**Background**

A consumer brand sells small gadgets as gifts and wants a palm-sized camera quadcopter for selfies, flown from a phone. Buyers are beginners who fly at home or in a garden on a calm day, and who bump into things. It is a cheap product, so cost weighs heavily in every choice. A contract moulder and assembler of small electronic goods will build about 60,000 a year.

**Goals**

- Send live 720p video from a forward camera to a phone 25 m away.
- Hover in place without steering while the user poses.
- Fly for 0.13 h, just under 8 minutes, on one charge, drawing 17 W on average from a 3.7 V battery.
- Let the user swap a spent battery by hand.
- Let the user replace parts damaged in a crash at home, with at most one small tool from the box.
- Let the user stop the rotors on the craft itself, even if its software has hung.

**Constraints**

- Ready to fly, no more than 210 mm long, 210 mm wide and 45 mm high.
- No more than 90 g with its battery. It carries no payload.
- The rotors are shielded on their outward side. The craft survives a bump into a wall, or a level landing, at 1 m/s.
- The battery charges from a 5 V USB supply through the micro-B lead that buyers already own, within 3 hours, and only while the cell is between 0 and 45 °C.
- No soldering on the final assembly line. Small subassemblies may be soldered on a bench beforehand.
- The maker's mould tools can have four side actions at most.

The designer's answer:

**What has to be lifted, and by what**

I budget 82 g against the limit of 90 g. Each rotor then holds up 20.5 g, or 0.20 N, in a hover. For climbing and correcting I want clearly more. A cheap 8.5 x 20 mm brushed coreless motor on a freshly charged 3.7 V cell gives about 35 g at full throttle, so four give 140 / 82 = 1.7 times the weight. Brushless motors would last longer, but each needs a three-phase drive where a brushed one needs a single transistor. At this price the brushed motor wins.

The propeller goes straight on the shaft, so its diameter must suit the motor. At 75 mm I estimate a hover at 15,400 rpm and 1.26 mN m. The motor draws 4.3 A when stalled, so its winding is 3.7 / 4.3 = 0.86 ohm. At 1.47 A it loses 1.47² x 0.86 = 1.9 W as heat and delivers 2.0 W at the shaft, 3.9 W in all.

A 90 mm propeller would still fit in 210 mm. It needs less shaft power, 1.7 W, but about a fifth more torque and current, so the winding loses 2.7 W and the total rises to 4.4 W. A 55 mm propeller needs 15,400 x (75/55)² = 28,600 rpm just to hover. The motor's constant is 1.26 mN m / 1.47 A = 0.86 mV per rad/s, so that speed takes 2.6 V and the winding another 0.9 V, which leaves 0.2 of the 3.7 V for climbing. So 75 mm it is.

The motor bears 1.8 mN m continuously. Hover uses 1.26; full throttle uses 2.2 and is for short bursts only. Two bronze sleeves in the motor carry the shaft. The lift draws the coil's hub up against the lower one, and the end cap takes the push when a propeller is fitted.

**Where everything sits**

The motors stand 92 mm apart across and 84 mm fore and aft, which leaves 9 mm between the front and rear discs. Like hands sit on each diagonal, so their torques cancel.

The discs reach over the corners of the body, so the body has to be narrow and low. Boards beside the battery would make it some 30 mm wider and put it deeper in the wash, so I stack them. From the ground up: belly at 5.0 mm, video board at 8.8, frame floor at 12 to 13, battery pack to 24.0, two bridges at 24.2 to 25.3, flight board on those, and the roof at 30.8. The body is 36.6 mm wide, and about 2 mm of air remains between roof and blades.

One ABS moulding forms the tub, the arms and the motor pods. Arms screwed on would add four joints to assemble and to work loose. Each arm is two upright plates, about 1.5 mm thick at the bottom, which turn their edges to the wash and their depth to the bending. They meet the body about 16 mm apart, so they also resist twisting. Their windows need side actions: two along the craft for the outer plates and two across it for the inner ones, exactly the four allowed.

Full thrust is only 0.34 N at an arm's end. Landings are worse. At 1 m/s the craft brings 0.5 x 0.082 x 1² = 41 mJ, about 10 mJ for each foot. If a foot yields 0.1 mm per newton, as I estimate, that makes about 14 N. The feet are soft TPE, held on their spigots by three barbs.

**Holding motors, propellers and shields**

Each can is pressed 11.4 mm deep into its pod, between six crush ribs over 8.42 mm. With the seat's tolerance the grip is 0.05 to 0.14 mm. The ribs yield and spare the pod's wall.

The propellers are PP, with a 0.95 mm bore on the 1.0 mm shaft. They leave 0.6 mm over the motor for a pry fork, which is one end of the only tool in the box. Pips under the anticlockwise blades and under their arms show which goes where.

For the shield, a full ring round each rotor is safest. But the missing 272° of a 2.4 x 3.4 mm PC rail weighs about 2.1 g a rotor, 8.3 g in all, and that much weight costs over a tenth more rotor power. I guard only the outward quarter, with a rail 5.9 mm clear of the blade tips on three spokes that dip under the blades. It clips round the pod and pulls off by hand.

At the 90 g limit a bump brings 0.5 x 0.09 x 1² = 45 mJ, and one guard may have to take it all within those 5.9 mm. An ABS guard 2.7 mm deep would save 2 g on the craft. But I estimate that it gives 0.64 mm per newton and yields at about 9 N, so it takes up only 0.5 x 9 x 5.8 = 26 mJ. PC bears about 1.4 times the stress and is no softer. So the guards are PC and 3.4 mm deep: they give 0.64 x (2.7/3.4)³ = 0.32 mm per newton and yield at 9 x 1.4 x (3.4/2.7)² = 20 N.

**Battery and covers**

A 600 mAh, 25 C pouch can give 15 A; full throttle takes 10.4 A. A bare pouch isn't fit for a buyer to handle, so it lies in a welded ABS case that slides in from the tail onto two 15 A contacts. A sprung tongue in its lid latches behind the shell. The charger is in the pack's tail, so a spare charges outside the craft. It reads a thermistor on the cell and stops outside 0 to 45 °C.

The top shell and belly cover are 1 mm ABS mouldings. Four 1.4 x 6 mm screws from below pass through cover and frame into the shell's bosses and clamp all three. The shell comes down over the nose, so no seam crosses the camera panel, and one slide forms that panel's window. At 60,000 a year moulds pay for every plastic piece; foams and pads are die cut.

**Sensing, stopping and wiring**

A downward optical flow camera and a barometer hold position and height. The front camera encodes its own video, so a small Wi-Fi controller suffices. The belly is slotted under that board, which takes about 4.7 V x 0.4 A = 1.9 W at most.

The power button also clears a flip-flop that opens the motors' main switch without the controller. A stalled motor would draw 4.3 A through a 3 A plug, so the controller holds each to 3 A and stops all four if one stays there for 0.3 s.

Motor leads turn inside the foot and run in a 1.3 mm channel under the inner plate, where ribs 1.05 mm apart pinch the pair of 0.6 mm wires. They rise beside the battery bay and plug in on the flight board. The video antenna lies in a groove of the front left arm, away from cell and boards.

**Putting it together**

Motors go in first, each plug ahead of its motor through the pod. Then come the front camera, the video board from below with the flow camera, and the flight board from above. The shell, carrying panel, light guide and button, goes on next, then the belly and its four screws. Feet, guards and propellers follow, and last the pack. Boards and pack are soldered beforehand.

**Check against the brief**

- Size: met, at 183 x 174 x 36 mm over guards and hubs, within 210 x 210 x 45 mm.
- Mass: met on paper, at 82 g of 90 g. The boards' chips aren't drawn, so a complete craft is to be weighed. Any longer pack must make do with the other 8 g.
- Power: missed on paper. I estimate 5.0 A x 3.7 V = 18.5 W, which is 1.5 W over the 17 W; to be tested.
- Flight time: missed, even on paper, against 0.13 h. 2.22 Wh / 18.5 W = 0.12 h drains the cell completely; with a tenth kept for landing it is about 6.5 minutes. A longer cell would cure it, but the charger takes that room. So I ask the brand: will these figures do, or may a longer pack draw more?
- Video at 25 m and steady hover: to be tested.
- Battery swap: provided, by hand: a thumb presses the tongue and draws the pack out. The force it takes and the tongue's life are to be tested.
- Home repair: guards and feet are meant to come off by hand. A broken arm or a damaged motor means opening the body, which a fork alone can't do. So the tool in the box is a cross-tip screwdriver for the 1.4 mm screws, and its other end is the fork: 0.5 mm spring steel with a 1.2 mm slot for the shaft. It isn't in the model yet. The spares are propellers, guards, feet, plugged motors, and frames with motors and cameras fitted. To be tested: whether guards and feet yield to a beginner's hand, whether the fork lifts a propeller off, whether a beginner manages to change a motor or a frame, and how well used crush ribs grip a new motor.
- Stop on the craft: provided in the circuit, to be tested. The button's middle is only 17.5 mm from the nearest blade circle, so the phone remains the first way to stop. A hung craft ignores the phone, so the shell has a fence on both sides of the button, 1.6 mm higher than the blades at rest and 1.1 mm in flight, when the lift draws them up, against a finger that slips sideways. At the nose and at the tail the blade circles are only 17 mm apart, and a finger laid along the body can still touch them there. That hazard stays open: before release the fence must reach on between the circles, and the manual must say to press from straight above.
- Outward shielding: met, by a rail round 88° of each rotor. The rail's ends stand as high as its middle; ends 3 mm below the blades would let a table's edge reach them there. The inner sides, top and bottom of the rotors stay open.
- Bump at 1 m/s: missed on paper, because the spokes would rise into the blades. A guard that takes it all stops the 45 mJ in √(2 x 45 x 0.32) = 5.4 mm of its 5.9, at 5.4 / 0.32 = 17 N of its 20, which is too close for an estimate. Two guards share a head-on bump. But the push acts some 17 mm above the spokes' roots, so it also bends them upward. Under the blade tips, 31 mm out from the roots, that makes roughly 5.4 x 31 / 17 = 10 mm, and they have only about 4 mm of air there. The spokes must become stiffer or get more air before release. Whether the clip stays on its pod at 17 N is to be tested. I still treat guards as spare parts.
- Level landing at 1 m/s: to be tested.
- Charging: 0.6 Ah / 0.3 A = 2 h plus the taper, so 3 hours is to be tested. A longer cell would need a higher current. The micro-B socket is there, and the charger keeps to 0 to 45 °C. Nothing reads the cell's temperature in flight, so it has to be measured over a full flight, and the pack vented if the cell gets too hot.
- No soldering on the line, four side actions: met.
- Cost: not costed; parts, moulds and assembly have to be priced before release. Brushed motors help to keep it low and will wear out first.

**What comes next**

I put the 18.5 W and the 6.5 minutes to the brand, whose answer sets the length of pack and body and holds up the release. For a longer pack, the cell, its charging current and its room in the body have to be worked out. The model below doesn't have it.

design.py (build123d, millimetres) builds the pieces and their assembly, and ends with product, the parts list, where each made piece names the folder of its shop programs. Its other words: bodies: what moves as one, the first standing still; joins: how the copies of a body hold; joints: a tree, each at 0 in the pose drawn; after: joints that move first; holds_by: the pair that keeps a setting, or hand, or load; stops: copies that meet at the end of a range; cables: drawn only; order: each copy with the way it comes from, and how far; show: about six seconds of the product at work; set: formed after fitting; comes_out: pulls right out; limbs: a latch, tab or flap that bends as part of its piece; yearly: how many are made in a year; spec: the ratings, loads, sizes and flows of such a product; drives: what moves each axis; balances: it walks, flies, swims or balances; tolerances: datums, sizes and fits that matter, by piece. Part 1 of 2:

FILE: design.py
"""720p selfie quadcopter. The nose points to -Y, so the craft's right side lies at -X."""

import functools
import math

from build123d import *


DRAFT = 0.6
LEAN = math.tan(math.radians(DRAFT))
WALL, THIN, RIB_T = 1.0, 0.95, 1.2
SLIP = 0.1  # play between mouldings that don't move
BOTTOM = (Align.CENTER, Align.CENTER, Align.MIN)

# Rotors
MOTOR_X, MOTOR_Y = 46, 42
ROTORS = {  # side in X, side in Y, hand (1: anticlockwise from above), blade angle
    "front right": (-1, -1, 1, 129), "rear left": (1, 1, 1, 130),
    "front left": (1, -1, -1, 51), "rear right": (-1, 1, -1, 50),
}

# 8520 motor, from its tail
CAN_D, CAN_L, CAN_WALL, MOTOR_Z = 8.5, 20, 0.4, 8.8
SHAFT_D, SHAFT_OUT = 1.0, 4.4
TUBE_D, BUSH_D, BUSH_L, TUBE_FROM = 2.6, 2.0, 1.6, 5.0
MAGNET_D, MAGNET_L = 6.0, 12.5
COIL_IN, COIL_OUT, COIL_FROM, COIL_TO = 6.4, 7.3, 3.6, 18.6
CAP_L, CAP_FLOOR, COMMUTATOR_D = 3.0, 0.8, 2.0

# Propeller, 75 mm
HUB_D, HUB_Z, DOME_Z, HUB_BORE = 4.0, 29.4, 34.3, 0.95  # the bore, for a 1 mm shaft
HUB_BORE_BAND = 0.03  # each way; the core pin is sized at the mould's trials
BORE_L = MOTOR_Z + CAN_L + SHAFT_OUT - HUB_Z  # the shaft bottoms, and leaves room for a pry fork under the hub
TRAILING_EDGE = 0.25
BLADE = [  # radius, leading edge (across, height), trailing edge (across, height), thickness, camber; the tips are as thick as the melt needs
    (1.2, 1.2, 32.9, -1.3, 31.3, 1.1, 0.1),
    (3.0, 2.3, 33.1, -3.2, 30.4, 1.1, 0.2),
    (6.0, 3.3, 33.2, -5.2, 30.1, 1.1, 0.3),
    (11.0, 3.8, 33.2, -6.1, 30.4, 1.05, 0.3),
    (17.0, 3.6, 33.1, -5.3, 30.9, 1.0, 0.3),
    (23.0, 3.1, 33.0, -4.1, 31.4, 0.95, 0.2),
    (30.0, 2.4, 32.9, -2.8, 31.9, 0.85, 0.15),
    (37.5, 1.6, 32.8, -1.6, 32.3, 0.75, 0.1),
]
PIP_D, PIP_H, PIP_BLADE_R, PIP_ARM_X = 1.2, 0.3, 6, 37  # under the anticlockwise blades and their arms

# Body: side outlines from the middle to the flank
HALF_W, CREASE_X, NOSE_Y, TAIL_Y, TOP_Z, CROWN = 18.3, 14.5, -34, 41, 30.8, 1.4
BELLY_Z, BELLY_CROWN, CHIN_Z, BELLY_RAMP = 5.0, 0.8, 8.2, 14.5
OUTLINES = [  # x, nose, tail, top, belly, chin, nose radius, tail radius, droop of the top's ends
    (0, NOSE_Y, TAIL_Y, TOP_Z, BELLY_Z, CHIN_Z, 4.8, 1.6, 0.4),
    (CREASE_X, NOSE_Y + CROWN, TAIL_Y - CROWN, TOP_Z - CROWN, BELLY_Z + BELLY_CROWN, CHIN_Z + CROWN, 4.2, 1.6, 0.4),
    (16.8, -30.1, 37.4, 28.0, 8.4, 10.9, 3.0, 1.6, 0.3),
    (HALF_W, -27.2, 34.6, 26.0, 11.2, 11.5, 1.5, 1.5, 0.1),
]
INWARD = [(0, 1), (0.4, 1), (0.8, 0.7), (1, 0.3)]  # a wall's share across and round each outline
END_R = CREASE_X**2 / (2 * CROWN) + CROWN / 2  # nose and tail in plan
FLOOR_Z, SEAM_Z = 12, 25.3  # the frame lies between belly cover and top shell
DECK_Z = FLOOR_Z + WALL
APRON_X, APRON_BACK = 14.05, -29
BAY_X, TUB_X = 13.9, 17.05  # the leads rise in the ducts between bay and tub
BAY_WALLS, BAY_RAMP = [(-24.5, 26.7), (30.3, 32.6)], (1.0, 0.3)  # from, to; lead-in's length and depth
BRIDGE_YS, BRIDGE_W, ROOF_Z = (-15, 16.5), 4, 24.2
ROOF_RIB_X, ROOF_RIB_Y, ROOF_RAMP = 12.4, 25, (36.5, 39.2)
TUB = [(APRON_X + SLIP, -40), (APRON_X + SLIP, -30.6), (15.8, -28.5), (TUB_X, -25.7), (TUB_X, 33.0), (15.8, 35.8), (BAY_X, 37.9), (BAY_X, 45)]

# Arms, drawn for the corner at +X +Y
STRUTS = {"outer": ((40, 39.6), (18, 25.8)), "inner": ((40, 34.5), (18, 9.7))}
STRUT_T, STRUT_FROM, STRUT_TO = 1.55, 17.6, 44
COLLAR_X, COLLAR_PROUD = 19.1, 0.4
ARM_KNEE_X, ARM_LOW_Z, ARM_TIP_Z = 41, 8.75, 16.7
WINDOW = [(38.3, 12.7), (21.9, 15.4), (24.3, 20.8), (38.3, 15.9)]
RECESS = [(39.3, 11.7), (21.0, 14.3), (21.0, 23.0), (39.3, 16.8)]
WINDOW_R, RECESS_R, RECESS_FLOOR = 0.9, 1.2, 0.35
CHANNEL_W, CHANNEL_H, CHANNEL_TO, CHANNEL_DIP_X = 1.3, 1.4, 15.8, 43  # the leads' way under the inner strut
PINCH_XS, PINCH_GAP, PINCH_R = (20, 26, 32, 38), 1.05, 0.6  # ribs that hold the leads in it
GROOVE_W, GROOVE_H, GROOVE_OFFSET, GROOVE_TO = 1.0, 1.0, -1.2, 36.2  # the antenna's way behind the front left strut
POD_R, POD_Z, POD_TOP = 5.45, 7.8, 20.2
SEAT_D, CRUSH_D, CRUSH_RIBS, CRUSH_FLAT = 8.58, 8.42, 6, 0.3
SEAT_BAND = [-0.06, 0.03]  # in the seat and over its ribs; the core pin that forms both is sized at the mould's trials
SPIGOT_D, SPIGOT_BORE, SPIGOT_Z = 7.2, 5.0, 4.6
TOOTH_R, TOOTH_W, TOOTH_Z, TOOTH_AIM, TEETH = 4.1, 2.0, 5.9, 57, 3  # barbs that hold the foot
KEY_W, KEY_R, KEY_Z = 1.2, 6.0, 11.2
CATCH = [(-1.7, 4.9), (1.2, 4.9), (-1.2, 5.6), (-1.7, 5.6)]  # a ramp and a square ledge for each end of the clip
LEAD_IN = 0.3

# Foot
FOOT = [(5.25, POD_Z), (4.45, 2.5), (3.9, 1.9), (3.5, 0)]  # radius, height
FOOT_GRIP, FOOT_SOLE, FOOT_EDGE = 0.2, 1.2, 1.0
FOOT_RIBS, FOOT_RIB_W, FOOT_RIB_H = 4, 1.0, 0.2

# Guard, along +X from the motor's axis
RAIL_R, RAIL_W, SPOKE_W, GUARD_T, GUARD_SPAN = 44.6, 2.4, 2.0, 3.4, 44
DISH_Z, RAIL_MID_Z, RAIL_END_Z, GUARD_AIM = 16.5, 33.3, 33.3, 41.5
CORNER_R, ROOT_R, FORK_R, GUARD_EDGE = 5.5, 3.2, 2.0, 0.4
BLEND_R, BLEND_H, BLEND_L = 4, 1.4, 2.6
CLIP_R, CLIP_Z, CLIP_SPAN, CLIP_GRIP, CLIP_MOUTH = 6.55, 8.0, 120, 0.05, 10.2
CLIP_PARTING = DISH_Z - GUARD_T / 2
LIP_R, LIP_W, CLIP_RUN_OUT, SPINE_R, SPINE_W = 7.4, 1.1, 2.8, 7.0, 3.6
LUG_IN, LUG_L, LUG_H, LUG_X = 4.4, 4.0, 1.0, -0.4

# Nose
PANEL_W, PANEL_H, PANEL_R, PANEL_Z, PANEL_GAP = 22, 14, 3.2, 17.9, 0.2
PANEL_T, EAR_W, EAR_H = 1.2, 1.8, 8
LENS_Z, RING_D, RING_BORE, RING_L, RING_PROUD, RING_PLAY = 17.5, 8.8, 7.0, 1.2, 0.2, 0.16
APERTURE_D, APERTURE_LAND, BARREL_L = 2.6, 0.5, 2.35
CONE_DEPTH = BARREL_L - APERTURE_LAND  # the cone runs down close to the lens, which sees past its edge

# Top
BUTTON_Y, BUTTON_D, BUTTON_GAP, BUTTON_TRAVEL = 11.8, 11.2, 0.2, 0.25
FENCE_X, FENCE_L, FENCE_TOP = 10.5, 20, 35  # higher than the blades, and clear of their circles
HALO_D, HALO_DEPTH, DIMPLE_D = 13.6, 0.15, 6.5
FLANGE_TOP, FLANGE_D, BUTTON_PLAY, STEM_D, TAB_W, TAB_R = 29.2, 13.4, 0.2, 2.0, 1.6, 8.0
SEAT_Z = FLANGE_TOP + BUTTON_PLAY
BARS, BAR_Y, BAR_PITCH, BAR_W, BAR_SUNK = (9.5, 8.0, 6.5, 5.5), 1.6, 5.7, 1.4, 0.25
BAR_YS = [BAR_Y - k * BAR_PITCH for k in range(len(BARS))]
SPINE_OF_GUIDE, GUIDE_T, GUIDE_SEAT_Z = 3.0, 1.2, 29.1
SCALLOP_Y, SCALLOP_Z, SCALLOP_R, SCALLOP_ARC = 35.3, 29.2, 6, 45
PAD_W, PAD_Y, PAD_TOP, RIDGE_TOP = 8.0, 33.4, 29.8, 30.6

# Screws, thread-forming 1.4
SCREW_D, PILOT_D, CLEAR_D, HEAD_D, HEAD_H, BOSS_D = 1.4, 1.1, 1.6, 2.7, 1.16, 2.9
BODY_SCREW_L, BOARD_SCREW_L, POCKET_D = 6, 4, 3.1
BODY_SCREWS = [(s * x, y) for x, y in ((12, -27.8), (15.55, 28.5)) for s in (-1, 1)]
BODY_PILOT_L, BOARD_PILOT_L = 7, 5

# Battery pack
PACK_X, PACK_Y, PACK_TOP, PACK_R = 13.85, -21, 24.0, 1.5
LID_T, NOSE_RAMP = 1.0, (1.5, 0.5)
LID_Z = PACK_TOP - LID_T
DIRECTOR_W, DIRECTOR_H, TRAP_W, TRAP_H = 0.4, 0.3, 0.25, 0.25
CELL_W, CELL_L, CELL_H, CELL_Y = 25, 42, 8, 5.8  # 802540, over its protection circuit
CELL_Z, CELL_PLAY, CELL_STOP_H = DECK_Z + THIN, 0.5, 2.8
CELL_PAD = (15, 30, 1.5)
CELL_PAD_Y, PAD_CORNER = 4, 1
LATCH_Y, LATCH_X, LATCH_SLOT, LATCH_ANGLE = 23.5, 8, 1.0, 4.5
LATCH_T, LATCH_ROOT_X, LATCH_ROOT_Y = 1.7, 11.4, 19.2  # the lid is as thick as the tongue round its root
LATCH_TOP = LID_Z + LATCH_T
LATCH_STROKE, SHUT_OFF = 1.35, 3  # the tongue lands on the tray's tail; lean of steel that shuts on steel
BARB_W, BARB_Y, BARB_L, BARB_H = 2.0, TAIL_Y - 2.0, 3.4, 1.4
CONTACT_Z, CONTACT_X, CONTACT_D, CONTACT_L = 20.5, 2, 1.5, 3.6
SOCKET_W, SOCKET_L, SOCKET_FLANGE, SOCKET_TAIL_L, SOCKET_TAIL_Y = 8, 4.5, 1.0, 2.4, 3.2
SOCKET_H = 2 * (LID_Z - CONTACT_Z)
PLUG_L, PLUG_GAP = 2.5, 0.25
PLUG_Y = PACK_Y - PLUG_GAP - PLUG_L / 2

# Boards
BOARD_T = 0.8
FLIGHT_Z, FLIGHT_X, FLIGHT_FRONT, FLIGHT_REAR = SEAM_Z, 15, -25.4, 24.5
FLIGHT_SCREWS = [(-8.5, -23), (8.5, -23)]
PEGS, PEG_D = [(x, BRIDGE_YS[1]) for x in (-12.6, 12.6)], 1.1
PEGS_HOLE = PEG_D + 0.2
BOARD_PAD, BOARD_PAD_SQUEEZE, BOARD_PADS = (3, 4, 2), 0.4, [(-12.6, 20.5), (12.6, 20.5)]
SHELL_LIP_YS, SHELL_LIP_L, SHELL_LIP_H = (-19.5, 20.5), 3.6, 1.2
WIRE_HOLE, PLUG_HOLE, LEAD_D, POWER_LEAD_D, FLEX_T = 0.7, 1.7, 0.6, 1.2, 0.2
BAROMETER, BARO_FOAM, BARO_SEAT_Z = (-6.5, 20), (6, 6, 2.5), 28.8
SWITCH_W, SWITCH_CASE_H, SWITCH_H, PLUNGER_D = 5.2, 1.2, 1.5, 2.0
FLIGHT_TOP = FLIGHT_Z + BOARD_T
VIDEO_Z, VIDEO_X, VIDEO_FRONT, VIDEO_REAR = 8.8, 13, -22, 19  # its parts face the belly
VIDEO_SCREWS = [(8.5, -10.2), (-10.2, 11.8)]
VIDEO_TOP = VIDEO_Z + BOARD_T
BOARD_R = 1.0
FLIGHT_ANTENNA, VIDEO_ANTENNA_X, ANTENNA_L = (10.2, 23.2), 11.6, 31
CHARGE_Z, CHARGE_X, CHARGE_FRONT, CHARGE_REAR = 14.8, 12.5, 28.4, 38.85
CHARGE_TOP = CHARGE_Z + BOARD_T
CHARGE_POSTS, POST_D = [(-10.4, 36.8), (10.4, 36.8)], 1.6
CHARGE_PADS, CHARGE_LAMP, LAMP_HOLE = [(-11, 29.9), (-9.2, 29.9), (-7.4, 29.9)], (6.6, 37.2), 1.2
USB_SIZE, USB_MOUTH, USB_DEPTH, USB_Y, USB_PLAY = (7.5, 5, 2.45), (6.9, 1.85), 3.5, 39.55, 0.3  # USB micro-B

# Molex Pico-EZmate headers, mated from above
WAY_PITCH, HEADER_L, HEADER_H, HEADER_END, HEADER_WALL, HEADER_FLOOR = 1.2, 4.5, 1.4, 1.5, 0.4, 0.35
MATED_H, MATED_WIRE_Z, HEADER_X = 1.55, 1.05, 11.7
MOTOR_HEADER_YS = {"front right": -5.2, "rear left": 5.2, "front left": -11.6, "rear right": 11.6}
LINK_WAYS, LINK_HEADER_Y, VIDEO_HEADER_X = 3, 1.2, -9.7

# Cameras
CAMERA_W, CAMERA_L, CAMERA_BACK, CAMERA_LENS_D, CAMERA_LENS_L = 8.5, 3.5, -25.4, 7, 2.4
CAMERA_Z, CHEEK_L = LENS_Z - CAMERA_W / 2, 2.4
FLOW_W, FLOW_H, FLOW_Y, FLOW_LENS_D, FLOW_LENS_L, FLOW_WINDOW_D = 6, 2.6, 26.5, 5, 2.0, 4.4
FLEX_SLOT = (13.4, 1.4)  # the 24-way flex is 12.5 wide at its end
DUCT_X, MOTOR_SLOT, MOTOR_SLOT_Y, LINK_SLOT = 16.15, (1.7, 4.2), 6.2, (1.7, 5.2)  # the plugs pass through them
VENT_W, VENT_L, VENT_Y, VENT_PITCH, VENTS = 1.3, 7, -2, (3.6, 9.5), (7, 3)
SIDE_VENT_X = 15.0
RELIEF, RELIEF_Y, RELIEF_Z = (16.4, 6), VIDEO_FRONT - 0.2, 6.4  # in the belly, under the front camera's flex socket


# ---------------------------------------------------------------- the body's skin

def side_outline(x, nose, tail, top, belly, chin, front_r, rear_r, droop):
    """The body seen from the side at x, as the poles of eight curves. Nose, tail and flank lean in by the draft."""
    rise = lambda z: (z - FLOOR_Z) * LEAN
    at = lambda y, z: Vector(x - math.copysign(x != 0, x) * rise(z), y, z)
    front, rear = lambda z: at(nose + rise(z), z), lambda z: at(tail - rise(z), z)
    brow, rump, peak = at(nose + 1.3 * front_r, top - droop), at(tail - 1.3 * rear_r, top - droop), at((nose + tail) / 2, top + droop)
    low_front, low_rear = top - droop - front_r, top - droop - rear_r
    keel_front, keel_rear = at(nose + BELLY_RAMP, belly), at(tail - BELLY_RAMP, belly)
    return [
        (front(chin), front(low_front)),
        (front(low_front), front(low_front + 0.55 * front_r), brow + (brow - peak).normalized() * 0.7 * front_r, brow),
        (brow, peak, rump),
        (rump, rump + (rump - peak).normalized() * 0.7 * rear_r, rear(low_rear + 0.55 * rear_r), rear(low_rear)),
        (rear(low_rear), rear(chin)),
        (rear(chin), at(tail - 0.6 * BELLY_RAMP, belly), keel_rear),
        (keel_rear, keel_front),
        (keel_front, at(nose + 0.6 * BELLY_RAMP, belly), front(chin)),
    ]


def band(first, middle, last):
    """The faces of a smooth loft through three outlines."""
    return [Face.make_bezier_surface([list(a), [2 * q - (p + r) / 2 for p, q, r in zip(a, b, c)], list(c)]) for a, b, c in zip(first, middle, last)]


@functools.cache
def skin(wall=0.0, open_side=0, nose_back=0.0):
    """The crowned middle band and its two bevels. With a wall: the room inside, open below (-1) or above (1)."""
    def outline(k, side):
        x, nose, tail, top, belly, chin, front_r, rear_r, droop = OUTLINES[k]
        across, inset = (wall * share for share in INWARD[k])
        top, belly, chin = top - inset, belly + inset, chin + inset
        if open_side < 0:
            belly, chin = belly - 12, chin - 12
        if open_side > 0:
            top += 12
        nose += inset + nose_back * (k < 2) + nose_back / 2 * (k == 2)
        return side_outline(side * (x - across), nose, tail - inset, top, belly, chin, front_r - inset * 0.9, rear_r - inset * 0.9, droop)

    faces = band(outline(1, -1), outline(0, 1), outline(1, 1))
    for side in (-1, 1):
        faces += band(*(outline(k, side) for k in (1, 2, 3)))
        faces.append(Face(Wire([Edge.make_bezier(*poles) for poles in outline(3, side)])))
    return Solid(Shell(faces)).fix()


@functools.cache
def nose_slab(depth, thickness, half_width):
    """A leaning, curved slab that follows the nose, from depth behind its face."""
    with BuildPart() as slab:
        with BuildSketch():
            with Locations((0, NOSE_Y - FLOOR_Z * LEAN + END_R)):
                Circle(END_R - depth)
                Circle(END_R - depth - thickness, mode=Mode.SUBTRACT)
            with Locations((0, NOSE_Y)):
                Rectangle(2 * half_width, 20, mode=Mode.INTERSECT)
        extrude(amount=TOP_Z, dir=(0, LEAN, 1))
    return slab.part


def roof_z(y):
    """Height of the top on the middle line."""
    droop = OUTLINES[0][-1]
    return TOP_Z - droop * ((y - (NOSE_Y + TAIL_Y) / 2) / (0.44 * (TAIL_Y - NOSE_Y))) ** 2


def both_sides(points):
    return [*points, *((-x, y) for x, y in reversed(points))]


def front_plane(y):
    """Sketch axes X and Z at y; its normal points forward."""
    return Plane.XZ.offset(-y)


# ---------------------------------------------------------------- frame

def strut_y(name, x):
    (x0, y0), (x1, y1) = STRUTS[name]
    return y0 + (y1 - y0) * (x - x0) / (x1 - x0)


def strut_band(name, left, right, x0=STRUT_FROM, x1=STRUT_TO):
    """Corners in plan of a strip along a strut; left and right count across it, toward +Y."""
    slant = math.hypot(1, strut_y(name, 1) - strut_y(name, 0))
    return [(x, strut_y(name, x) + across * slant) for x, across in ((x0, left), (x1, left), (x1, right), (x0, right))]


def arm_low_z(x):
    """Height of the frame's underside, which is its parting."""
    share = min(max((abs(x) - HALF_W) / (ARM_KNEE_X - HALF_W), 0), 1)
    return FLOOR_Z + share * (ARM_LOW_Z - FLOOR_Z)


def underside(lift, x0=10, x1=50):
    return [(x, arm_low_z(x) + lift) for x in (x0, HALF_W, ARM_KNEE_X, x1)]


def four_corners(shape):
    """A shape of the corner at +X +Y and its three mirror images."""
    other = shape.mirror(Plane.YZ)
    return [shape, other, shape.mirror(Plane.XZ), other.mirror(Plane.XZ)]


@functools.cache
def strut_opening(name, reach=70):
    """Window and recess of a strut, open along Y (outer strut) or X (inner strut) as far as reach."""
    outer = name == "outer"
    plane, sign = (front_plane(reach), 1) if outer else (Plane.YZ.offset(reach), -1)
    solids = []
    for outline, radius, floor in ((WINDOW, WINDOW_R, -STRUT_T * 0.6), (RECESS, RECESS_R, RECESS_FLOOR)):
        with BuildPart() as opening:
            with BuildSketch(plane) as shape:
                Polygon(*[(x if outer else strut_y(name, x) - 0.3, z) for x, z in reversed(outline)], align=None)
                fillet(shape.vertices(), radius)
            extrude(amount=reach, dir=(0, -1, 0) if outer else (-1, 0, 0))
            with BuildSketch():
                Polygon(*strut_band(name, *sorted((sign * floor, sign * 90)), 0, 2 * reach), align=None)
            extrude(amount=TOP_Z, mode=Mode.INTERSECT)
        solids.append(opening.part.solid())
    return solids[0].fuse(solids[1]).solid()


def strip(name, offset, width, height, x0, x1):
    """A bar along a strut's underside; offset counts across the strut."""
    with BuildPart() as bar:
        with BuildSketch():
            Polygon(*strut_band(name, offset - width / 2, offset + width / 2, x0, x1), align=None)
        extrude(amount=TOP_Z)
        with BuildSketch(Plane.XZ):
            Polygon(*underside(0), *reversed(underside(height)), align=None)
        extrude(amount=-60, mode=Mode.INTERSECT)
    return bar.part.solid()


@functools.cache
def wire_channel():
    """The groove under the inner strut, from inside the foot to the body's duct. At the pod it dips under the motor's seat, whose wall stays whole."""
    mouth, across = CHANNEL_W / 2 + DECK_Z * LEAN, PINCH_GAP / 2 + PINCH_R
    heading = math.degrees(math.atan(strut_y("inner", 1) - strut_y("inner", 0)))
    with BuildPart() as channel:
        with BuildSketch():
            Polygon(*strut_band("inner", -mouth, mouth, CHANNEL_TO, MOTOR_X), align=None)
        extrude(amount=SEAM_Z, taper=DRAFT)
        with BuildSketch(Plane.XZ):
            Polygon((10, 0), (50, 0), (50, MOTOR_Z), (CHANNEL_DIP_X, MOTOR_Z), *reversed(underside(CHANNEL_H)[:-1]), align=None)
        extrude(amount=-60, mode=Mode.INTERSECT)
        with Locations(*[Location((x, strut_y("inner", x)), heading) for x in PINCH_XS]):
            with Locations((0, -across), (0, across)):
                Cylinder(PINCH_R, SEAM_Z, align=BOTTOM, mode=Mode.SUBTRACT)
    return channel.part.solid()


@functools.cache
def antenna_groove():
    with BuildPart() as groove:
        with BuildSketch():
            Polygon(*strut_band("outer", GROOVE_OFFSET - GROOVE_W / 2, GROOVE_OFFSET + GROOVE_W / 2, DUCT_X - GROOVE_W, GROOVE_TO), align=None)
        extrude(amount=SEAM_Z)
        with BuildSketch(Plane.XZ):
            Polygon((10, 0), (50, 0), *reversed(underside(GROOVE_H)[1:]), (10, DECK_Z + GROOVE_H), align=None)
        extrude(amount=-60, mode=Mode.INTERSECT)
    return groove.part.solid().mirror(Plane.XZ)


@functools.cache
def tooth_windows():
    """The windows in a pod's ledge and spigot, above the foot's barbs."""
    height = MOTOR_Z - TOOTH_Z
    with BuildPart() as windows:
        with BuildSketch(Plane.XY.offset(TOOTH_Z)):
            with Locations((MOTOR_X, MOTOR_Y)):
                with PolarLocations(SPIGOT_D / 2, TEETH, TOOTH_AIM):
                    Rectangle(2 * WALL + 1, TOOTH_W + SLIP)
        extrude(amount=height, taper=-SHUT_OFF)
        with Locations((MOTOR_X, MOTOR_Y, TOOTH_Z)):
            Cone(TOOTH_R + SLIP / 2, (SEAT_D - SLIP) / 2, height, align=BOTTOM, mode=Mode.INTERSECT)
    return windows.part


def catches(play):
    """In plan, the two ribs of a pod that the guard's clip hooks behind; the guard lies toward +X."""
    with BuildSketch() as ribs:
        Polygon(*CATCH, align=None)
        if play:
            offset(amount=play, kind=Kind.INTERSECTION)
        mirror(about=Plane.XZ)
    return ribs.sketch


@functools.cache
def arm():
    """Two struts, the leads' duct and the motor pod."""
    openings, windows, ledges = [strut_opening(name) for name in STRUTS], tooth_windows(), catches(0)
    duct = strip("inner", 0, CHANNEL_W + 2 * WALL, CHANNEL_H + THIN, STRUT_FROM, STRUT_TO)
    pod = Plane((MOTOR_X, MOTOR_Y, 0), x_dir=(*polar(1, GUARD_AIM), 0), z_dir=(*polar(1, GUARD_AIM - 90), 0))
    pod_axis, level = Axis(pod.origin, (0, 0, 1)), Plane(pod.origin, x_dir=pod.x_dir, z_dir=(0, 0, 1))
    mouth_r = SEAT_D / 2 + (POD_TOP - MOTOR_Z) * LEAN
    with BuildPart() as teeth:
        with BuildSketch(pod):
            Polygon((0, SPIGOT_Z), (SPIGOT_D / 2 - LEAD_IN, SPIGOT_Z), (TOOTH_R, TOOTH_Z - LEAD_IN), (TOOTH_R, TOOTH_Z), (0, TOOTH_Z), align=None)
        revolve(axis=pod_axis)
        with Locations(pod.origin):
            with PolarLocations(SPIGOT_D / 2, TEETH, TOOTH_AIM):
                Box(2 * WALL, TOOTH_W, POD_Z, align=BOTTOM, mode=Mode.INTERSECT)
    with BuildPart() as crush_rib:  # its crest is upright and narrows toward the mouth; it yields to the can and spares the wall
        with BuildSketch(Plane.XY.offset(MOTOR_Z)):
            Polygon((-CRUSH_FLAT, 0), (0.4, -0.2 - CRUSH_FLAT / 2), (0.4, 0.2 + CRUSH_FLAT / 2), align=None)
        extrude(amount=POD_TOP - MOTOR_Z, taper=DRAFT)
        split(bisect_by=Plane.YZ)
    with BuildPart() as part:
        for name in STRUTS:
            with BuildSketch(Plane.XY.offset(POD_Z)):
                Polygon(*strut_band(name, -STRUT_T / 2, STRUT_T / 2, STRUT_FROM - 2, STRUT_TO), align=None)
                Polygon(*strut_band(name, 0, STRUT_T / 2 + COLLAR_PROUD, STRUT_FROM - 1, COLLAR_X), align=None)
            extrude(amount=SEAM_Z - POD_Z + 1, taper=DRAFT)
        with BuildSketch(Plane.XZ):
            Polygon(*underside(0, STRUT_FROM, STRUT_TO), (STRUT_TO, ARM_TIP_Z), (HALF_W, SEAM_Z), (STRUT_FROM, SEAM_Z), align=None)
        extrude(amount=-60, mode=Mode.INTERSECT)
        add(duct)
        add(openings, mode=Mode.SUBTRACT)
        # Pod, with the spigot for the foot
        with BuildSketch(pod):
            Polygon((0, SPIGOT_Z), (SPIGOT_D / 2 - LEAD_IN, SPIGOT_Z), (SPIGOT_D / 2 - 0.03, SPIGOT_Z + LEAD_IN), (SPIGOT_D / 2, POD_Z),
                    (POD_R, POD_Z), (pod_radius(POD_TOP), POD_TOP), (0, POD_TOP), align=None)
        revolve(axis=pod_axis)
        add(teeth.part)
        # Key and catches for the guard
        with BuildSketch(level.offset(KEY_Z)):
            Rectangle(KEY_R, KEY_W, align=(Align.MIN, Align.CENTER))
        extrude(amount=POD_TOP - KEY_Z, taper=DRAFT)
        extrude(level.offset(ARM_LOW_Z) * ledges, amount=POD_TOP - ARM_LOW_Z, dir=(0, 0, 1), taper=DRAFT)
        # Seat for an 8520 motor
        with BuildSketch(pod):
            Polygon((0, 0), (SPIGOT_BORE / 2 + 0.1, 0), (SPIGOT_BORE / 2, MOTOR_Z), (SEAT_D / 2, MOTOR_Z), (mouth_r, POD_TOP), (0, POD_TOP), align=None)
        revolve(axis=pod_axis, mode=Mode.SUBTRACT)
        add(windows, mode=Mode.SUBTRACT)
        with Locations((MOTOR_X, MOTOR_Y)):
            with PolarLocations(CRUSH_D / 2, CRUSH_RIBS, TOOTH_AIM + 180 / CRUSH_RIBS):
                add(crush_rib.part)
        with BuildSketch(pod):
            Polygon((0, POD_TOP - 3 * LEAD_IN), (CRUSH_D / 2 - SLIP, POD_TOP - 3 * LEAD_IN), (mouth_r + LEAD_IN, POD_TOP), (0, POD_TOP), align=None)
        revolve(axis=pod_axis, mode=Mode.SUBTRACT)
    return part.part.solid()


def pod_radius(z):
    return POD_R - (z - POD_Z) * LEAN


@functools.cache
def under_bridges():
    """The bay under each bridge and the window in the floor below it."""
    flare = (ROOF_Z - FLOOR_Z + 1) * math.tan(math.radians(SHUT_OFF))
    with BuildPart() as rooms:
        with BuildSketch(Plane.YZ):
            with Locations(*[(y, 0) for y in BRIDGE_YS]):
                Polygon(*both_sides([(BRIDGE_W / 2 + flare, FLOOR_Z - 1), (BRIDGE_W / 2, ROOF_Z)]), align=None)
        extrude(amount=TUB_X, both=True)
        with BuildSketch(Plane.XZ):
            Polygon(*both_sides([(bay_x(ROOF_Z) + (ROOF_Z - z) * LEAN, z) for z in (0, ROOF_Z)]), align=None)
        extrude(amount=TAIL_Y, both=True, mode=Mode.INTERSECT)
    return rooms.part


def bay_x(z):
    return BAY_X + (z - DECK_Z) * LEAN


def make_frame():
    body, arms, channels, groove, rooms = skin(), four_corners(arm()), four_corners(wire_channel()), antenna_groove(), under_bridges()
    antenna_duct = strip("outer", GROOVE_OFFSET, GROOVE_W + 2 * THIN, GROOVE_H + THIN, STRUT_FROM, GROOVE_TO + THIN).mirror(Plane.XZ)
    apron = nose_slab(-2, 2 + WALL + SLIP, APRON_X + SLIP)
    ears = nose_slab(-2, 2 + BARREL_L + 3 * SLIP, PANEL_W / 2 + EAR_W + 2 * SLIP)
    deck, post_h = Plane.XY.offset(DECK_Z), FLIGHT_Z - DECK_Z
    spread = post_h * LEAN
    rib_t = WALL + SLIP / 2 + 2 * spread
    with BuildPart() as frame:
        add(body)
        with Locations((0, 0, FLOOR_Z)):
            Box(100, 100, SEAM_Z - FLOOR_Z, align=BOTTOM, mode=Mode.INTERSECT)
        add(arms)
        add(antenna_duct)
        with Locations(*[(sx * PIP_ARM_X, sy * strut_y("outer", PIP_ARM_X), arm_low_z(PIP_ARM_X) - PIP_H) for sx, sy, hand, _ in ROTORS.values() if hand > 0]):
            Cone(PIP_D / 2 - 0.1, PIP_D / 2, 2 * PIP_H, align=BOTTOM)
        # Tub, open to the nose and, as the battery bay, to the tail
        with BuildSketch(deck):
            Polygon(*both_sides(TUB), align=None)
        extrude(amount=SEAM_Z, taper=-DRAFT, mode=Mode.SUBTRACT)
        add([apron, ears], mode=Mode.SUBTRACT)
        # Bulkhead, the bay's side walls and their webs, and the flight board's posts with the pack's stops
        with BuildSketch(deck):
            with Locations((0, CAMERA_BACK)):
                Rectangle(STRUT_FROM, rib_t, align=(Align.MIN, Align.MIN))
            for y0, y1 in BAY_WALLS:
                Polygon((BAY_X, y0), (BAY_X + rib_t, y0), (BAY_X + rib_t, y1 - rib_t), (STRUT_FROM, y1 - rib_t), (STRUT_FROM, y1), (BAY_X + BAY_RAMP[1], y1),
                        (BAY_X, y1 - BAY_RAMP[0]), align=None)
            with Locations(*[(BAY_X + THIN, y) for y in BRIDGE_YS]):
                Rectangle(STRUT_FROM - BAY_X - THIN, rib_t, align=(Align.MIN, Align.CENTER))
            with Locations(FLIGHT_SCREWS[1]):
                Circle(BOSS_D / 2 + spread)
                Rectangle(BOSS_D + 2 * spread, FLIGHT_SCREWS[1][1] - CAMERA_BACK - THIN, align=(Align.CENTER, Align.MAX))
            with Locations((FLIGHT_SCREWS[1][0], CAMERA_BACK + THIN)):
                Rectangle(rib_t, PACK_Y + (LID_Z - DECK_Z) * LEAN - CAMERA_BACK - THIN, align=(Align.CENTER, Align.MIN))
            mirror(about=Plane.YZ)
        extrude(amount=post_h, taper=DRAFT)
        # Two bridges roof the bay, carry the flight board and take the arms' thrust from wall to wall
        with Locations(*[(0, y, ROOF_Z) for y in BRIDGE_YS]):
            Box(2 * (BAY_X + THIN), BRIDGE_W, FLIGHT_Z - ROOF_Z, align=BOTTOM)
        add(rooms, mode=Mode.SUBTRACT)
        with Locations(*[(x, y, FLIGHT_Z) for x, y in PEGS]):
            Cone(PEG_D / 2, PEG_D / 2 - 0.05, BOARD_T + 0.3, align=BOTTOM)
        with Locations(*[(x, y, FLIGHT_Z) for x, y in FLIGHT_SCREWS]):
            Cone(PILOT_D / 2 - BOARD_PILOT_L * LEAN, PILOT_D / 2, BOARD_PILOT_L, align=(Align.CENTER, Align.CENTER, Align.MAX), mode=Mode.SUBTRACT)
        # Camera cradle: two cheeks, with the flex's way between them and the bulkhead
        cradle_t, cradle_h = RIB_T + 2 * CAMERA_W * LEAN, CAMERA_W - 1
        cheek_y = CAMERA_BACK - FLEX_SLOT[1] - 2 * SLIP - CHEEK_L / 2
        with BuildSketch(deck):
            with Locations((0, cheek_y)):
                with GridLocations(CAMERA_W + 2 * SLIP + cradle_t, 1, 2, 1):
                    Rectangle(cradle_t, CHEEK_L)
        extrude(amount=cradle_h, taper=DRAFT)
        with Locations((0, cheek_y, DECK_Z)):
            Box(CAMERA_W + 1, CHEEK_L - 0.2, CAMERA_Z - DECK_Z, align=BOTTOM)
        # Under the floor: posts of the video board and the flow camera's fence
        with Locations(*[(x, y, VIDEO_TOP) for x, y in VIDEO_SCREWS]):
            Cone(BOSS_D / 2, BOSS_D / 2 + 0.1, FLOOR_Z - VIDEO_TOP, align=BOTTOM)
        with BuildSketch(Plane.XY.offset(FLOOR_Z)):
            with Locations((0, FLOW_Y - FLOW_W / 2)):
                Rectangle(FLOW_W + 2 * (RIB_T + SLIP), FLOW_W + RIB_T + SLIP, align=(Align.CENTER, Align.MIN))
                Rectangle(FLOW_W + 2 * SLIP, FLOW_W + SLIP, align=(Align.CENTER, Align.MIN), mode=Mode.SUBTRACT)
        extrude(amount=-1.5)
        # Holes in the floor: screws, the camera's flex and the leads
        with BuildSketch(Plane.XY.offset(VIDEO_TOP)):
            with Locations(*VIDEO_SCREWS):
                Circle(PILOT_D / 2)
            with Locations(*BODY_SCREWS):
                Circle(CLEAR_D / 2)
            with Locations((0, CAMERA_BACK - FLEX_SLOT[1] / 2 - SLIP)):
                RectangleRounded(*FLEX_SLOT, 0.4)
            with GridLocations(2 * DUCT_X, 2 * MOTOR_SLOT_Y, 2, 2):
                RectangleRounded(*MOTOR_SLOT, 0.4)
            with Locations((-DUCT_X, 0)):
                RectangleRounded(*LINK_SLOT, 0.4)
        extrude(amount=CAMERA_Z - VIDEO_TOP + SLIP, mode=Mode.SUBTRACT)
        add([*channels, groove], mode=Mode.SUBTRACT)
    return frame.part


# ---------------------------------------------------------------- covers

def scallop(grow):
    """The finger's dish round the battery's thumb pad: a spindle across the body."""
    axis, reach = Axis((0, SCALLOP_Y, SCALLOP_Z + SCALLOP_R), (1, 0, 0)), CREASE_X - 2
    with BuildPart() as spindle:
        with BuildSketch(front_plane(SCALLOP_Y)):
            with Locations((0, axis.position.Z + SCALLOP_R - SCALLOP_ARC)):
                Circle(SCALLOP_ARC + grow)
            with Locations((0, axis.position.Z)):
                Rectangle(2 * reach, 2 * SCALLOP_R, align=(Align.CENTER, Align.MIN), mode=Mode.INTERSECT)
        revolve(axis=axis)
    return spindle.part


def make_top_shell():
    body, room, within = skin(), skin(WALL, -1), skin(WALL / 2, -1)
    dent, bulge = scallop(0), scallop(WALL)
    with BuildPart() as roof_ribs:  # they lead the pack in under the board and the bridges
        with BuildSketch(Plane.XY.offset(ROOF_Z)):
            with Locations((-ROOF_RIB_X, ROOF_RIB_Y), (ROOF_RIB_X, ROOF_RIB_Y)):
                Rectangle(THIN, TAIL_Y - ROOF_RIB_Y, align=(Align.CENTER, Align.MIN))
        extrude(amount=TOP_Z - ROOF_Z, taper=-DRAFT)
        with BuildSketch(Plane.YZ):
            Polygon((ROOF_RAMP[0], ROOF_Z), (TAIL_Y + 1, ROOF_Z), (TAIL_Y + 1, SEAM_Z), (ROOF_RAMP[1], SEAM_Z), align=None)
        extrude(amount=HALF_W, both=True, mode=Mode.SUBTRACT)
    with BuildPart() as inside:
        # Screw bosses, the lips that locate the shell, and the ribs that press on the board's pads
        with Locations(*[(x, y, DECK_Z) for x, y in BODY_SCREWS]):
            Cone(BOSS_D / 2, BOSS_D / 2 + (TOP_Z - DECK_Z) * LEAN, TOP_Z - DECK_Z, align=BOTTOM)
        with Locations(*[(side * (TUB_X + SLIP / 2 - WALL / 2), y, SEAM_Z - SHELL_LIP_H) for side in (-1, 1) for y in SHELL_LIP_YS]):
            Box(WALL, SHELL_LIP_L, 5, align=BOTTOM)
        with Locations(*[(x, y, FLIGHT_TOP + BOARD_PAD[2] - BOARD_PAD_SQUEEZE) for x, y in BOARD_PADS]):
            Box(RIB_T, BOARD_PAD[1], 3, align=BOTTOM)
        add(roof_ribs.part)
        # Seats of the button, the light guide and the barometer's foam
        with BuildSketch(Plane.XY.offset(SEAT_Z)):
            with Locations((0, BUTTON_Y)):
                Circle(FLANGE_D / 2 + 0.4)
        extrude(amount=2)
        with BuildSketch(Plane.XY.offset(GUIDE_SEAT_Z)):
            with Locations((0, BAR_YS[-1] - BAR_W)):
                Rectangle(SPINE_OF_GUIDE, BAR_YS[0] - BAR_YS[-1] + 2.3 * BAR_W, align=(Align.CENTER, Align.MIN))
        extrude(amount=2)
        with BuildSketch(Plane.XY.offset(FLANGE_TOP - WALL)):
            with Locations((0, BUTTON_Y + TAB_R - 0.3)):
                with GridLocations(TAB_W + 2 * BUTTON_GAP + THIN, 1, 2, 1):
                    Rectangle(THIN, 1.6)
        extrude(amount=3)
        with BuildSketch(Plane.XY.offset(BARO_SEAT_Z)):
            with Locations(BAROMETER):
                Rectangle(BARO_FOAM[0] - 1, BARO_FOAM[1] - 1)
                Rectangle(BARO_FOAM[0] - 1 - 2 * WALL, BARO_FOAM[1] - 1 - 2 * WALL, mode=Mode.SUBTRACT)
        extrude(amount=2)
        add(bulge)
        add(within, mode=Mode.INTERSECT)
    with BuildPart() as zone:
        with Locations((0, 0, SEAM_Z)):
            Box(100, 100, 20, align=BOTTOM)
        with BuildSketch(front_plane(APRON_BACK)):
            Polygon(*both_sides([(APRON_X + (z - DECK_Z) * LEAN, z) for z in (0, SEAM_Z)]), align=None)
        extrude(amount=10)
    with BuildPart() as shell:
        add(body)
        add(zone.part, mode=Mode.INTERSECT)
        add(room, mode=Mode.SUBTRACT)
        add(inside.part)
        add(dent, mode=Mode.SUBTRACT)
        # Fence on both sides of the button, rooted in the roof's wall
        with BuildSketch(Plane.XY.offset(TOP_Z - CROWN)):
            with Locations((0, BUTTON_Y)):
                with GridLocations(2 * FENCE_X, 1, 2, 1):
                    RectangleRounded(RIB_T, FENCE_L, 0.4)
        extrude(amount=FENCE_TOP - TOP_Z + CROWN, taper=DRAFT)
        # Window of the nose panel
        with BuildSketch(front_plane(NOSE_Y + 2.6)):
            with Locations((0, PANEL_Z)):
                RectangleRounded(PANEL_W + 2 * PANEL_GAP, PANEL_H + 2 * PANEL_GAP, PANEL_R + PANEL_GAP)
        extrude(amount=5, mode=Mode.SUBTRACT)
        # Button, light bars and the notch of the battery's thumb pad
        with BuildSketch(Plane.XY.offset(SEAM_Z - 1)):
            with Locations((0, BUTTON_Y)):
                Circle(BUTTON_D / 2 + BUTTON_GAP)
            for length, y in zip(BARS, BAR_YS):
                with Locations((0, y)):
                    SlotOverall(length + 2 * SLIP, BAR_W + 2 * SLIP)
            with Locations((0, PAD_Y - 0.4)):
                RectangleRounded(PAD_W + 0.7, 12, 1.3, align=(Align.CENTER, Align.MIN))
        extrude(amount=10, mode=Mode.SUBTRACT)
        with Locations((0, BUTTON_Y, TOP_Z - HALO_DEPTH - 0.3)):
            Cone(HALO_D / 2 - 0.5, HALO_D / 2 + 0.7, 0.8, align=BOTTOM, mode=Mode.SUBTRACT)
        with Locations(*[(x, y, DECK_Z) for x, y in BODY_SCREWS]):
            Cone(PILOT_D / 2, PILOT_D / 2 - BODY_PILOT_L * LEAN, BODY_PILOT_L, align=BOTTOM, mode=Mode.SUBTRACT)
    return shell.part


def make_belly_cover():
    body, room, within = skin(), skin(WALL, 1, PANEL_T + 2 * SLIP), skin(WALL / 2, 1, PANEL_T + 2 * SLIP)
    apron = nose_slab(-2, 2 + PANEL_T + SLIP, APRON_X + SLIP)
    seat_z = FLOOR_Z - WALL
    with BuildPart() as bosses:
        with Locations(*[(x, y, BELLY_Z) for x, y in BODY_SCREWS]):
            Cone(POCKET_D / 2 + THIN + 0.15, POCKET_D / 2 + THIN, FLOOR_Z - BELLY_Z, align=BOTTOM)
        with Locations((0, FLOW_Y, BELLY_Z)):
            Cylinder(FLOW_LENS_D / 2 + 0.3 + THIN, 3, align=BOTTOM)
        add(within, mode=Mode.INTERSECT)
    with BuildPart() as cover:
        add(body)
        Box(100, 100, FLOOR_Z, align=BOTTOM, mode=Mode.INTERSECT)
        add(room, mode=Mode.SUBTRACT)
        add(bosses.part)
        add(apron, mode=Mode.SUBTRACT)
        # Relief under the front camera's flex socket
        with BuildSketch(Plane.XY.offset(RELIEF_Z)):
            with Locations((0, RELIEF_Y)):
                RectangleRounded(*RELIEF, 0.4, align=(Align.CENTER, Align.MIN))
        extrude(amount=WALL, taper=-DRAFT, mode=Mode.SUBTRACT)
        # Screw pockets
        with Locations(*[(x, y, BELLY_Z - 1) for x, y in BODY_SCREWS]):
            Cone(POCKET_D / 2 + 0.15, POCKET_D / 2, seat_z - BELLY_Z + 1, align=BOTTOM, mode=Mode.SUBTRACT)
            Cylinder(CLEAR_D / 2, FLOOR_Z, align=BOTTOM, mode=Mode.SUBTRACT)
        with BuildSketch(Plane.XY.offset(seat_z)):  # the rear ones open to the bevel
            with Locations(BODY_SCREWS[-1]):
                Rectangle(POCKET_D, POCKET_D, align=(Align.MIN, Align.CENTER))
            mirror(about=Plane.YZ)
        extrude(amount=BELLY_Z - seat_z, taper=-DRAFT, mode=Mode.SUBTRACT)
        # Vents under the video board's chips and, for the rotors' wash, in both bevels; the flow camera's window with its hood
        with BuildSketch():
            with Locations((0, VENT_Y)):
                with GridLocations(*VENT_PITCH, *VENTS):
                    SlotOverall(VENT_L, VENT_W, rotation=90)
                with GridLocations(2 * SIDE_VENT_X, VENT_PITCH[1], 2, VENTS[1]):
                    SlotOverall(VENT_L, VENT_W, rotation=90)
        extrude(amount=FLOOR_Z, mode=Mode.SUBTRACT)
        with Locations((0, FLOW_Y, BELLY_Z - 0.5)):
            Cone(FLOW_WINDOW_D / 2 + 1.2, FLOW_WINDOW_D / 2, 1.5, align=BOTTOM, mode=Mode.SUBTRACT)
        with Locations((0, FLOW_Y, BELLY_Z + WALL)):
            Cylinder(FLOW_LENS_D / 2 + 0.3, 3, align=BOTTOM, mode=Mode.SUBTRACT)
    return cover.part


def nose_y(z):
    return NOSE_Y + (z - FLOOR_Z) * LEAN


def make_nose_panel():
    face, backing = nose_slab(0, PANEL_T, PANEL_W), nose_slab(WALL + SLIP, WALL, PANEL_W / 2 + EAR_W)
    lens = Plane((0, nose_y(LENS_Z), LENS_Z), x_dir=(1, 0, 0), z_dir=(0, 0, 1))
    lens_axis = Axis(lens.origin, (0, 1, 0))
    with BuildPart() as ears:
        with BuildSketch(front_plane(APRON_BACK)):
            with Locations((0, PANEL_Z - 0.2)):
                with GridLocations(PANEL_W, 1, 2, 1):
                    Rectangle(2 * EAR_W + 1, EAR_H - 1)
        extrude(amount=10)
        add(backing, mode=Mode.INTERSECT)
    with BuildPart() as panel:
        with BuildSketch(front_plane(APRON_BACK)):
            with Locations((0, PANEL_Z)):
                RectangleRounded(PANEL_W, PANEL_H, PANEL_R)
        extrude(amount=10)
        add(face, mode=Mode.INTERSECT)
        add(ears.part)
        # Barrel ahead of the lens, then the ring's groove, the cone and the aperture
        with BuildSketch(lens):
            Polygon((0, 0.6), (RING_D / 2 + WALL, 0.6), (RING_D / 2 + WALL, BARREL_L), (0, BARREL_L), align=None)
        revolve(axis=lens_axis)
        with BuildSketch(lens):
            seat_r, seat_y = (RING_D + RING_PLAY) / 2, RING_L - RING_PROUD
            Polygon((0, -1), (seat_r, -1), (seat_r, seat_y), (RING_BORE / 2 - 0.3, seat_y), (APERTURE_D / 2, CONE_DEPTH),
                    (APERTURE_D / 2, BARREL_L), (0, BARREL_L), align=None)
        revolve(axis=lens_axis, mode=Mode.SUBTRACT)
    return panel.part


def make_lens_ring():
    """Its back lies on z = 0."""
    with BuildPart() as ring:
        with BuildSketch(Plane.XZ):
            Polygon((RING_BORE / 2 - 0.2, 0), (RING_D / 2 - 0.2, 0), (RING_D / 2, 0.2), (RING_D / 2, RING_L), (RING_BORE / 2 + 0.1, RING_L), align=None)
        revolve(axis=Axis.Z)
    return ring.part


def make_power_button():
    top, flange_z, stem_z = roof_z(BUTTON_Y) - 0.1, FLANGE_TOP - WALL, FLIGHT_TOP + SWITCH_H
    with BuildPart() as button:
        with BuildSketch(Plane.XY.offset(flange_z)):  # flange and the tab that keeps it from turning
            Circle(FLANGE_D / 2)
            Rectangle(TAB_W, TAB_R, align=(Align.CENTER, Align.MIN))
        extrude(amount=WALL)
        with Locations((0, 0, FLANGE_TOP)):
            Cylinder(BUTTON_D / 2, top - FLANGE_TOP, align=BOTTOM)
        fillet(button.edges().sort_by(Axis.Z)[-1], 0.3)
        with Locations((0, 0, top - HALO_DEPTH)):
            Cone(DIMPLE_D / 2 - 0.3, DIMPLE_D / 2, HALO_DEPTH, align=BOTTOM, mode=Mode.SUBTRACT)
        with Locations((0, 0, flange_z)):
            Cylinder(BUTTON_D / 2 - WALL, top - flange_z - WALL - HALO_DEPTH, align=BOTTOM, mode=Mode.SUBTRACT)
        with Locations((0, 0, stem_z)):
            Cylinder(STEM_D / 2, top - stem_z - WALL, align=BOTTOM)
    return button.part


def make_light_guide():
    base = Plane.XY.offset(GUIDE_SEAT_Z - GUIDE_T)
    with BuildPart() as guide:
        with BuildSketch(base):  # spine
            with Locations((0, (BAR_YS[0] + BAR_YS[-1]) / 2)):
                Rectangle(SPINE_OF_GUIDE, BAR_YS[0] - BAR_YS[-1])
        extrude(amount=GUIDE_T)
        for length, y in zip(BARS, BAR_YS):
            with BuildSketch(base):
                with Locations((0, y)):
                    SlotOverall(length, BAR_W)
            extrude(amount=roof_z(y) - BAR_SUNK - base.origin.Z)
    return guide.part


# ---------------------------------------------------------------- propellers, guards and feet

def mean_line(radius, lead_y, lead_z, trail_y, trail_z, thickness, camber):
    """The three poles of a blade section's cambered mean line."""
    lead, trail = Vector(radius, lead_y, lead_z), Vector(radius, trail_y, trail_z)
    return lead, (lead + trail) / 2 + Vector(0, 0, 2 * camber), trail


def blade_section(*row):
    """An aerofoil with a round nose and a thin trailing edge."""
    (lead, middle, trail), thickness, up = mean_line(*row), row[-2], Vector(0, 0, 1)
    shoulder = middle * 0.4 + trail * 0.6
    upper, lower = ([lead, lead + up * side * 0.7 * thickness, shoulder + up * side * 0.6 * thickness, trail + up * side * TRAILING_EDGE / 2] for side in (1, -1))
    return Wire([Edge.make_bezier(*upper), Edge.make_line(upper[-1], lower[-1]), Edge.make_bezier(*reversed(lower))])


@functools.cache
def blade():
    return Solid.make_loft([blade_section(*row) for row in BLADE])

@functools.cache
def rotor_disc():
    """Hub and two blades, for an anticlockwise motor."""
    blades = [blade().rotate(Axis.Z, angle) for angle in (0, 180)]
    with BuildPart() as propeller:
        with BuildSketch(Plane.XZ):
            with BuildLine():
                Polyline((0, DOME_Z + HUB_D / 2), (0, HUB_Z + BORE_L), (HUB_BORE / 2, HUB_Z + BORE_L), (HUB_BORE / 2, HUB_Z + LEAD_IN),
                         (HUB_BORE / 2 + LEAD_IN, HUB_Z), (HUB_D / 2, HUB_Z), (HUB_D / 2, DOME_Z))
                CenterArc((0, DOME_Z), HUB_D / 2, 0, 90)
            make_face()
        revolve(axis=Axis.Z)
        add(blades)
    return propeller.part


def make_propeller_ccw():
    disc = rotor_disc()
    under = min(at.Z for at, _ in blade().find_intersection_points(Axis((PIP_BLADE_R, 0, 0), (0, 0, 1))))
    with BuildPart() as propeller:
        add(disc)
        with Locations((-PIP_BLADE_R, 0, under - PIP_H), (PIP_BLADE_R, 0, under - PIP_H)):
            Cone(PIP_D / 2 - 0.1, PIP_D / 2, 2.2 * PIP_H, align=BOTTOM)
    return propeller.part


def make_propeller_cw():
    other_hand = rotor_disc()
    with BuildPart() as propeller:
        add(mirror(other_hand, Plane.XZ, mode=Mode.PRIVATE))
    return propeller.part


def dish(drop, depth, reach=60):
    """The guard's paraboloid: a slab from drop below its top face, depth thick."""
    along = (RAIL_MID_Z - DISH_Z) / RAIL_R**2
    span = math.radians(GUARD_SPAN)
    across = ((RAIL_END_Z - DISH_Z) / RAIL_R**2 - along * math.cos(span) ** 2) / math.sin(span) ** 2
    poles = [[(i * reach, j * reach, DISH_Z - drop + reach**2 * (along * (2 * i * i - 1) + across * (2 * j * j - 1))) for j in (-1, 0, 1)] for i in (-1, 0, 1)]
    return Solid.extrude(Face.make_bezier_surface(poles), (0, 0, -depth))


def polar(radius, angle):
    return radius * math.cos(math.radians(angle)), radius * math.sin(math.radians(angle))


def wedge(start, end, inset):
    """Corners of a sector between two spokes, drawn in by inset from each."""
    tip = Vector(polar(inset / math.sin(math.radians(end - start) / 2), (start + end) / 2))
    return [tip, tip + Vector(polar(2 * RAIL_R, start)), tip + Vector(polar(2 * RAIL_R, end))]


@functools.cache
def guard_bore():
    """The room for the pod and its catches inside the clip."""
    grooves = catches(SLIP + ARM_LOW_Z * LEAN)
    with BuildPart() as bore:
        Cone(pod_radius(0) - CLIP_GRIP, pod_radius(POD_TOP) - CLIP_GRIP, POD_TOP, align=BOTTOM)
        extrude(grooves, amount=POD_TOP, dir=(0, 0, 1), taper=DRAFT)
        with BuildSketch():
            Rectangle(CLIP_R, CLIP_MOUTH, align=(Align.MAX, Align.CENTER))
        extrude(amount=POD_TOP, taper=DRAFT)
    return bore.part.solid()


@functools.cache
def guard_keyway():
    with BuildPart() as keyway:
        with BuildSketch(Plane.XY.offset(KEY_Z - SLIP)):
            Rectangle(KEY_R + SLIP / 2, KEY_W + SLIP, align=(Align.MIN, Align.CENTER))
        extrude(amount=POD_TOP, taper=-DRAFT)
    return keyway.part.solid()


def make_guard():
    bowl, bore, keyway, level = dish(0, GUARD_T), guard_bore(), guard_keyway(), Plane.XY.offset(CLIP_PARTING)
    with BuildSketch() as window:
        with Locations(Rotation(0, 0, 180)):
            Circle(RAIL_R - RAIL_W / 2)
        Polygon(*wedge(0, GUARD_SPAN, SPOKE_W / 2), align=None, mode=Mode.INTERSECT)
        fillet(window.vertices().sort_by(Axis.X)[0], ROOT_R)
        fillet(window.vertices().sort_by(Axis.Y)[-1], CORNER_R - RAIL_W)
        fillet(window.vertices().sort_by(Axis.X)[-1], FORK_R)
        mirror(about=Plane.XZ)
    with BuildPart() as web:
        with BuildSketch() as plan:
            with Locations(Rotation(0, 0, 180)):
                Circle(RAIL_R + RAIL_W / 2)
            Polygon(*wedge(-GUARD_SPAN, GUARD_SPAN, -SPOKE_W / 2), align=None, mode=Mode.INTERSECT)
            fillet(plan.vertices().sort_by(Axis.X)[1:], CORNER_R)
            with Locations(Rotation(0, 0, 180)):
                Circle(CLIP_R - WALL / 2)
            fillet([corner for corner in plan.vertices() if 0 < corner.X < CLIP_R], BLEND_R)
            add(window.sketch, mode=Mode.SUBTRACT)
        extrude(amount=2 * RAIL_MID_Z)
        add(bowl, mode=Mode.INTERSECT)
        fillet([edge for face in web.faces().sort_by(SortBy.AREA)[-2:] for edge in face.edges()], GUARD_EDGE)
    with BuildPart() as blend:  # the spokes' root flows into the clip, above and below
        with BuildSketch(Plane.XZ):
            with BuildLine():
                root, toe, half = CLIP_R - WALL / 2, CLIP_R + BLEND_L, GUARD_T / 2
                high, low = (root, CLIP_PARTING + half + 1.5 * BLEND_H), (root, CLIP_PARTING - half - BLEND_H)
                RadiusArc(high, (toe, CLIP_PARTING + half), -BLEND_R)
                Line((toe, CLIP_PARTING + half), (toe, CLIP_PARTING - half + 1))
                RadiusArc((toe, CLIP_PARTING - half + 1), low, -BLEND_R)
                Line(low, high)
            make_face()
        revolve(axis=Axis.Z)
        extrude(offset(plan.sketch, -GUARD_EDGE / 2, mode=Mode.PRIVATE), amount=POD_TOP, dir=(0, 0, 1), mode=Mode.INTERSECT)
    with BuildPart() as guard:
        add(web.part)
        add(blend.part)
        Box(2 * CLIP_R, 4 * CLIP_R, POD_TOP, align=(Align.MAX, Align.CENTER, Align.MIN), mode=Mode.SUBTRACT)
        # C-clip with a spine behind its keyway; each end hooks behind a catch, and has a flared lip to lift it off by
        with BuildSketch(level) as clip:
            with Locations(Rotation(0, 0, 180)):
                Circle(CLIP_R)
            Rectangle(SPINE_R, SPINE_W, align=(Align.MIN, Align.CENTER))
            Rectangle(CLIP_RUN_OUT, 2 * CLIP_R, align=(Align.MAX, Align.CENTER))
            for side in (-1, 1):
                with Locations(Rotation(0, 0, side * CLIP_SPAN)):
                    Rectangle(LIP_R, LIP_W, align=(Align.MIN, Align.MAX if side > 0 else Align.MIN))
            Polygon((0, 0), polar(20, CLIP_SPAN), (-20, 0), polar(20, -CLIP_SPAN), align=None, mode=Mode.SUBTRACT)
        extrude(amount=POD_TOP - CLIP_PARTING, taper=DRAFT)
        extrude(level * clip.sketch_local, amount=CLIP_Z - CLIP_PARTING, taper=DRAFT)
        add(bore, mode=Mode.SUBTRACT)
        add(keyway, mode=Mode.SUBTRACT)
        # Two lugs that rest on the pod's rim
        with BuildSketch(Plane.XY.offset(POD_TOP)):
            with Locations(Rotation(0, 0, 180)):
                Circle(CLIP_R - 2 * SLIP)
            with Locations((LUG_X, 0)):
                Rectangle(LUG_L, 2 * CLIP_R, mode=Mode.INTERSECT)
            Rectangle(2 * CLIP_R, 2 * LUG_IN, mode=Mode.SUBTRACT)
        extrude(amount=LUG_H)
    return guard.part


def make_foot():
    bore_r, groove_r = (SPIGOT_D - FOOT_GRIP) / 2, TOOTH_R + SLIP / 2
    with BuildPart() as ribs:
        with BuildSketch(Plane.XZ):
            Polygon(*[(r - WALL / 4, z) for r, z in FOOT[:2]], *[(r + FOOT_RIB_H, z) for r, z in reversed(FOOT[:2])], align=None)
        extrude(amount=FOOT_RIB_W / 2, both=True)
    with BuildPart() as foot:
        with BuildSketch(Plane.XZ) as section:  # the groove takes the spigot's barbs
            Polygon((0, 0), *reversed(FOOT), (bore_r + LEAD_IN, POD_Z), (bore_r, POD_Z - LEAD_IN), (bore_r, TOOTH_Z), (groove_r, TOOTH_Z),
                    (groove_r, TOOTH_Z - LEAD_IN - SLIP), (bore_r - SLIP, SPIGOT_Z - SLIP), (bore_r - 0.3, FOOT[1][1] + 0.4), (bore_r - 1.1, FOOT_SOLE), (0, FOOT_SOLE), align=None)
            fillet(section.vertices().group_by(Axis.Y)[0].sort_by(Axis.X)[-1], FOOT_EDGE)
        revolve(axis=Axis.Z)
        with PolarLocations(0, FOOT_RIBS):
            add(ribs.part)
    return foot.part


# ---------------------------------------------------------------- battery pack

def pack_plan(inset):
    with BuildSketch() as plan:
        with Locations((0, PACK_Y + inset)):
            RectangleRounded(2 * (PACK_X - inset), 80, PACK_R - inset, align=(Align.CENTER, Align.MIN))
        with Locations((0, TAIL_Y - SLIP - END_R)):
            Circle(END_R - inset, mode=Mode.INTERSECT)
    return plan.sketch


def tray_notches():
    with BuildPart() as notches:
        for y, width, depth in ((PACK_Y + 0.4, SOCKET_W + SLIP, SOCKET_H), (TAIL_Y - 0.8, 2 * LATCH_X + 0.8, LATCH_STROKE)):
            with BuildSketch(Plane.XY.offset(LID_Z - depth)):
                with Locations((0, y)):
                    Rectangle(width, 2)
            extrude(amount=depth + 1, taper=-SHUT_OFF)
    return notches.part


@functools.cache
def on_rim(outer, inner, depth, flank):
    """A ridge that hangs from the lid along the tray's rim, between two insets; it stops short of the socket and the latch."""
    rim, plans = Plane.XY.offset(LID_Z), (pack_plan(outer), pack_plan(inner))
    with BuildPart() as ridge:
        extrude(rim * plans[0], amount=-depth, taper=flank)
        extrude(rim * plans[1], amount=-depth, taper=-flank, mode=Mode.SUBTRACT)
        with Locations((0, PACK_Y, LID_Z)):
            Box(SOCKET_W + 2 * WALL, 4 * PACK_R, 2, mode=Mode.SUBTRACT)
        with Locations((0, TAIL_Y, LID_Z)):
            Box(2 * (LATCH_X + LATCH_SLOT + SLIP), 4 * PACK_R, 2, mode=Mode.SUBTRACT)
    return ridge.part
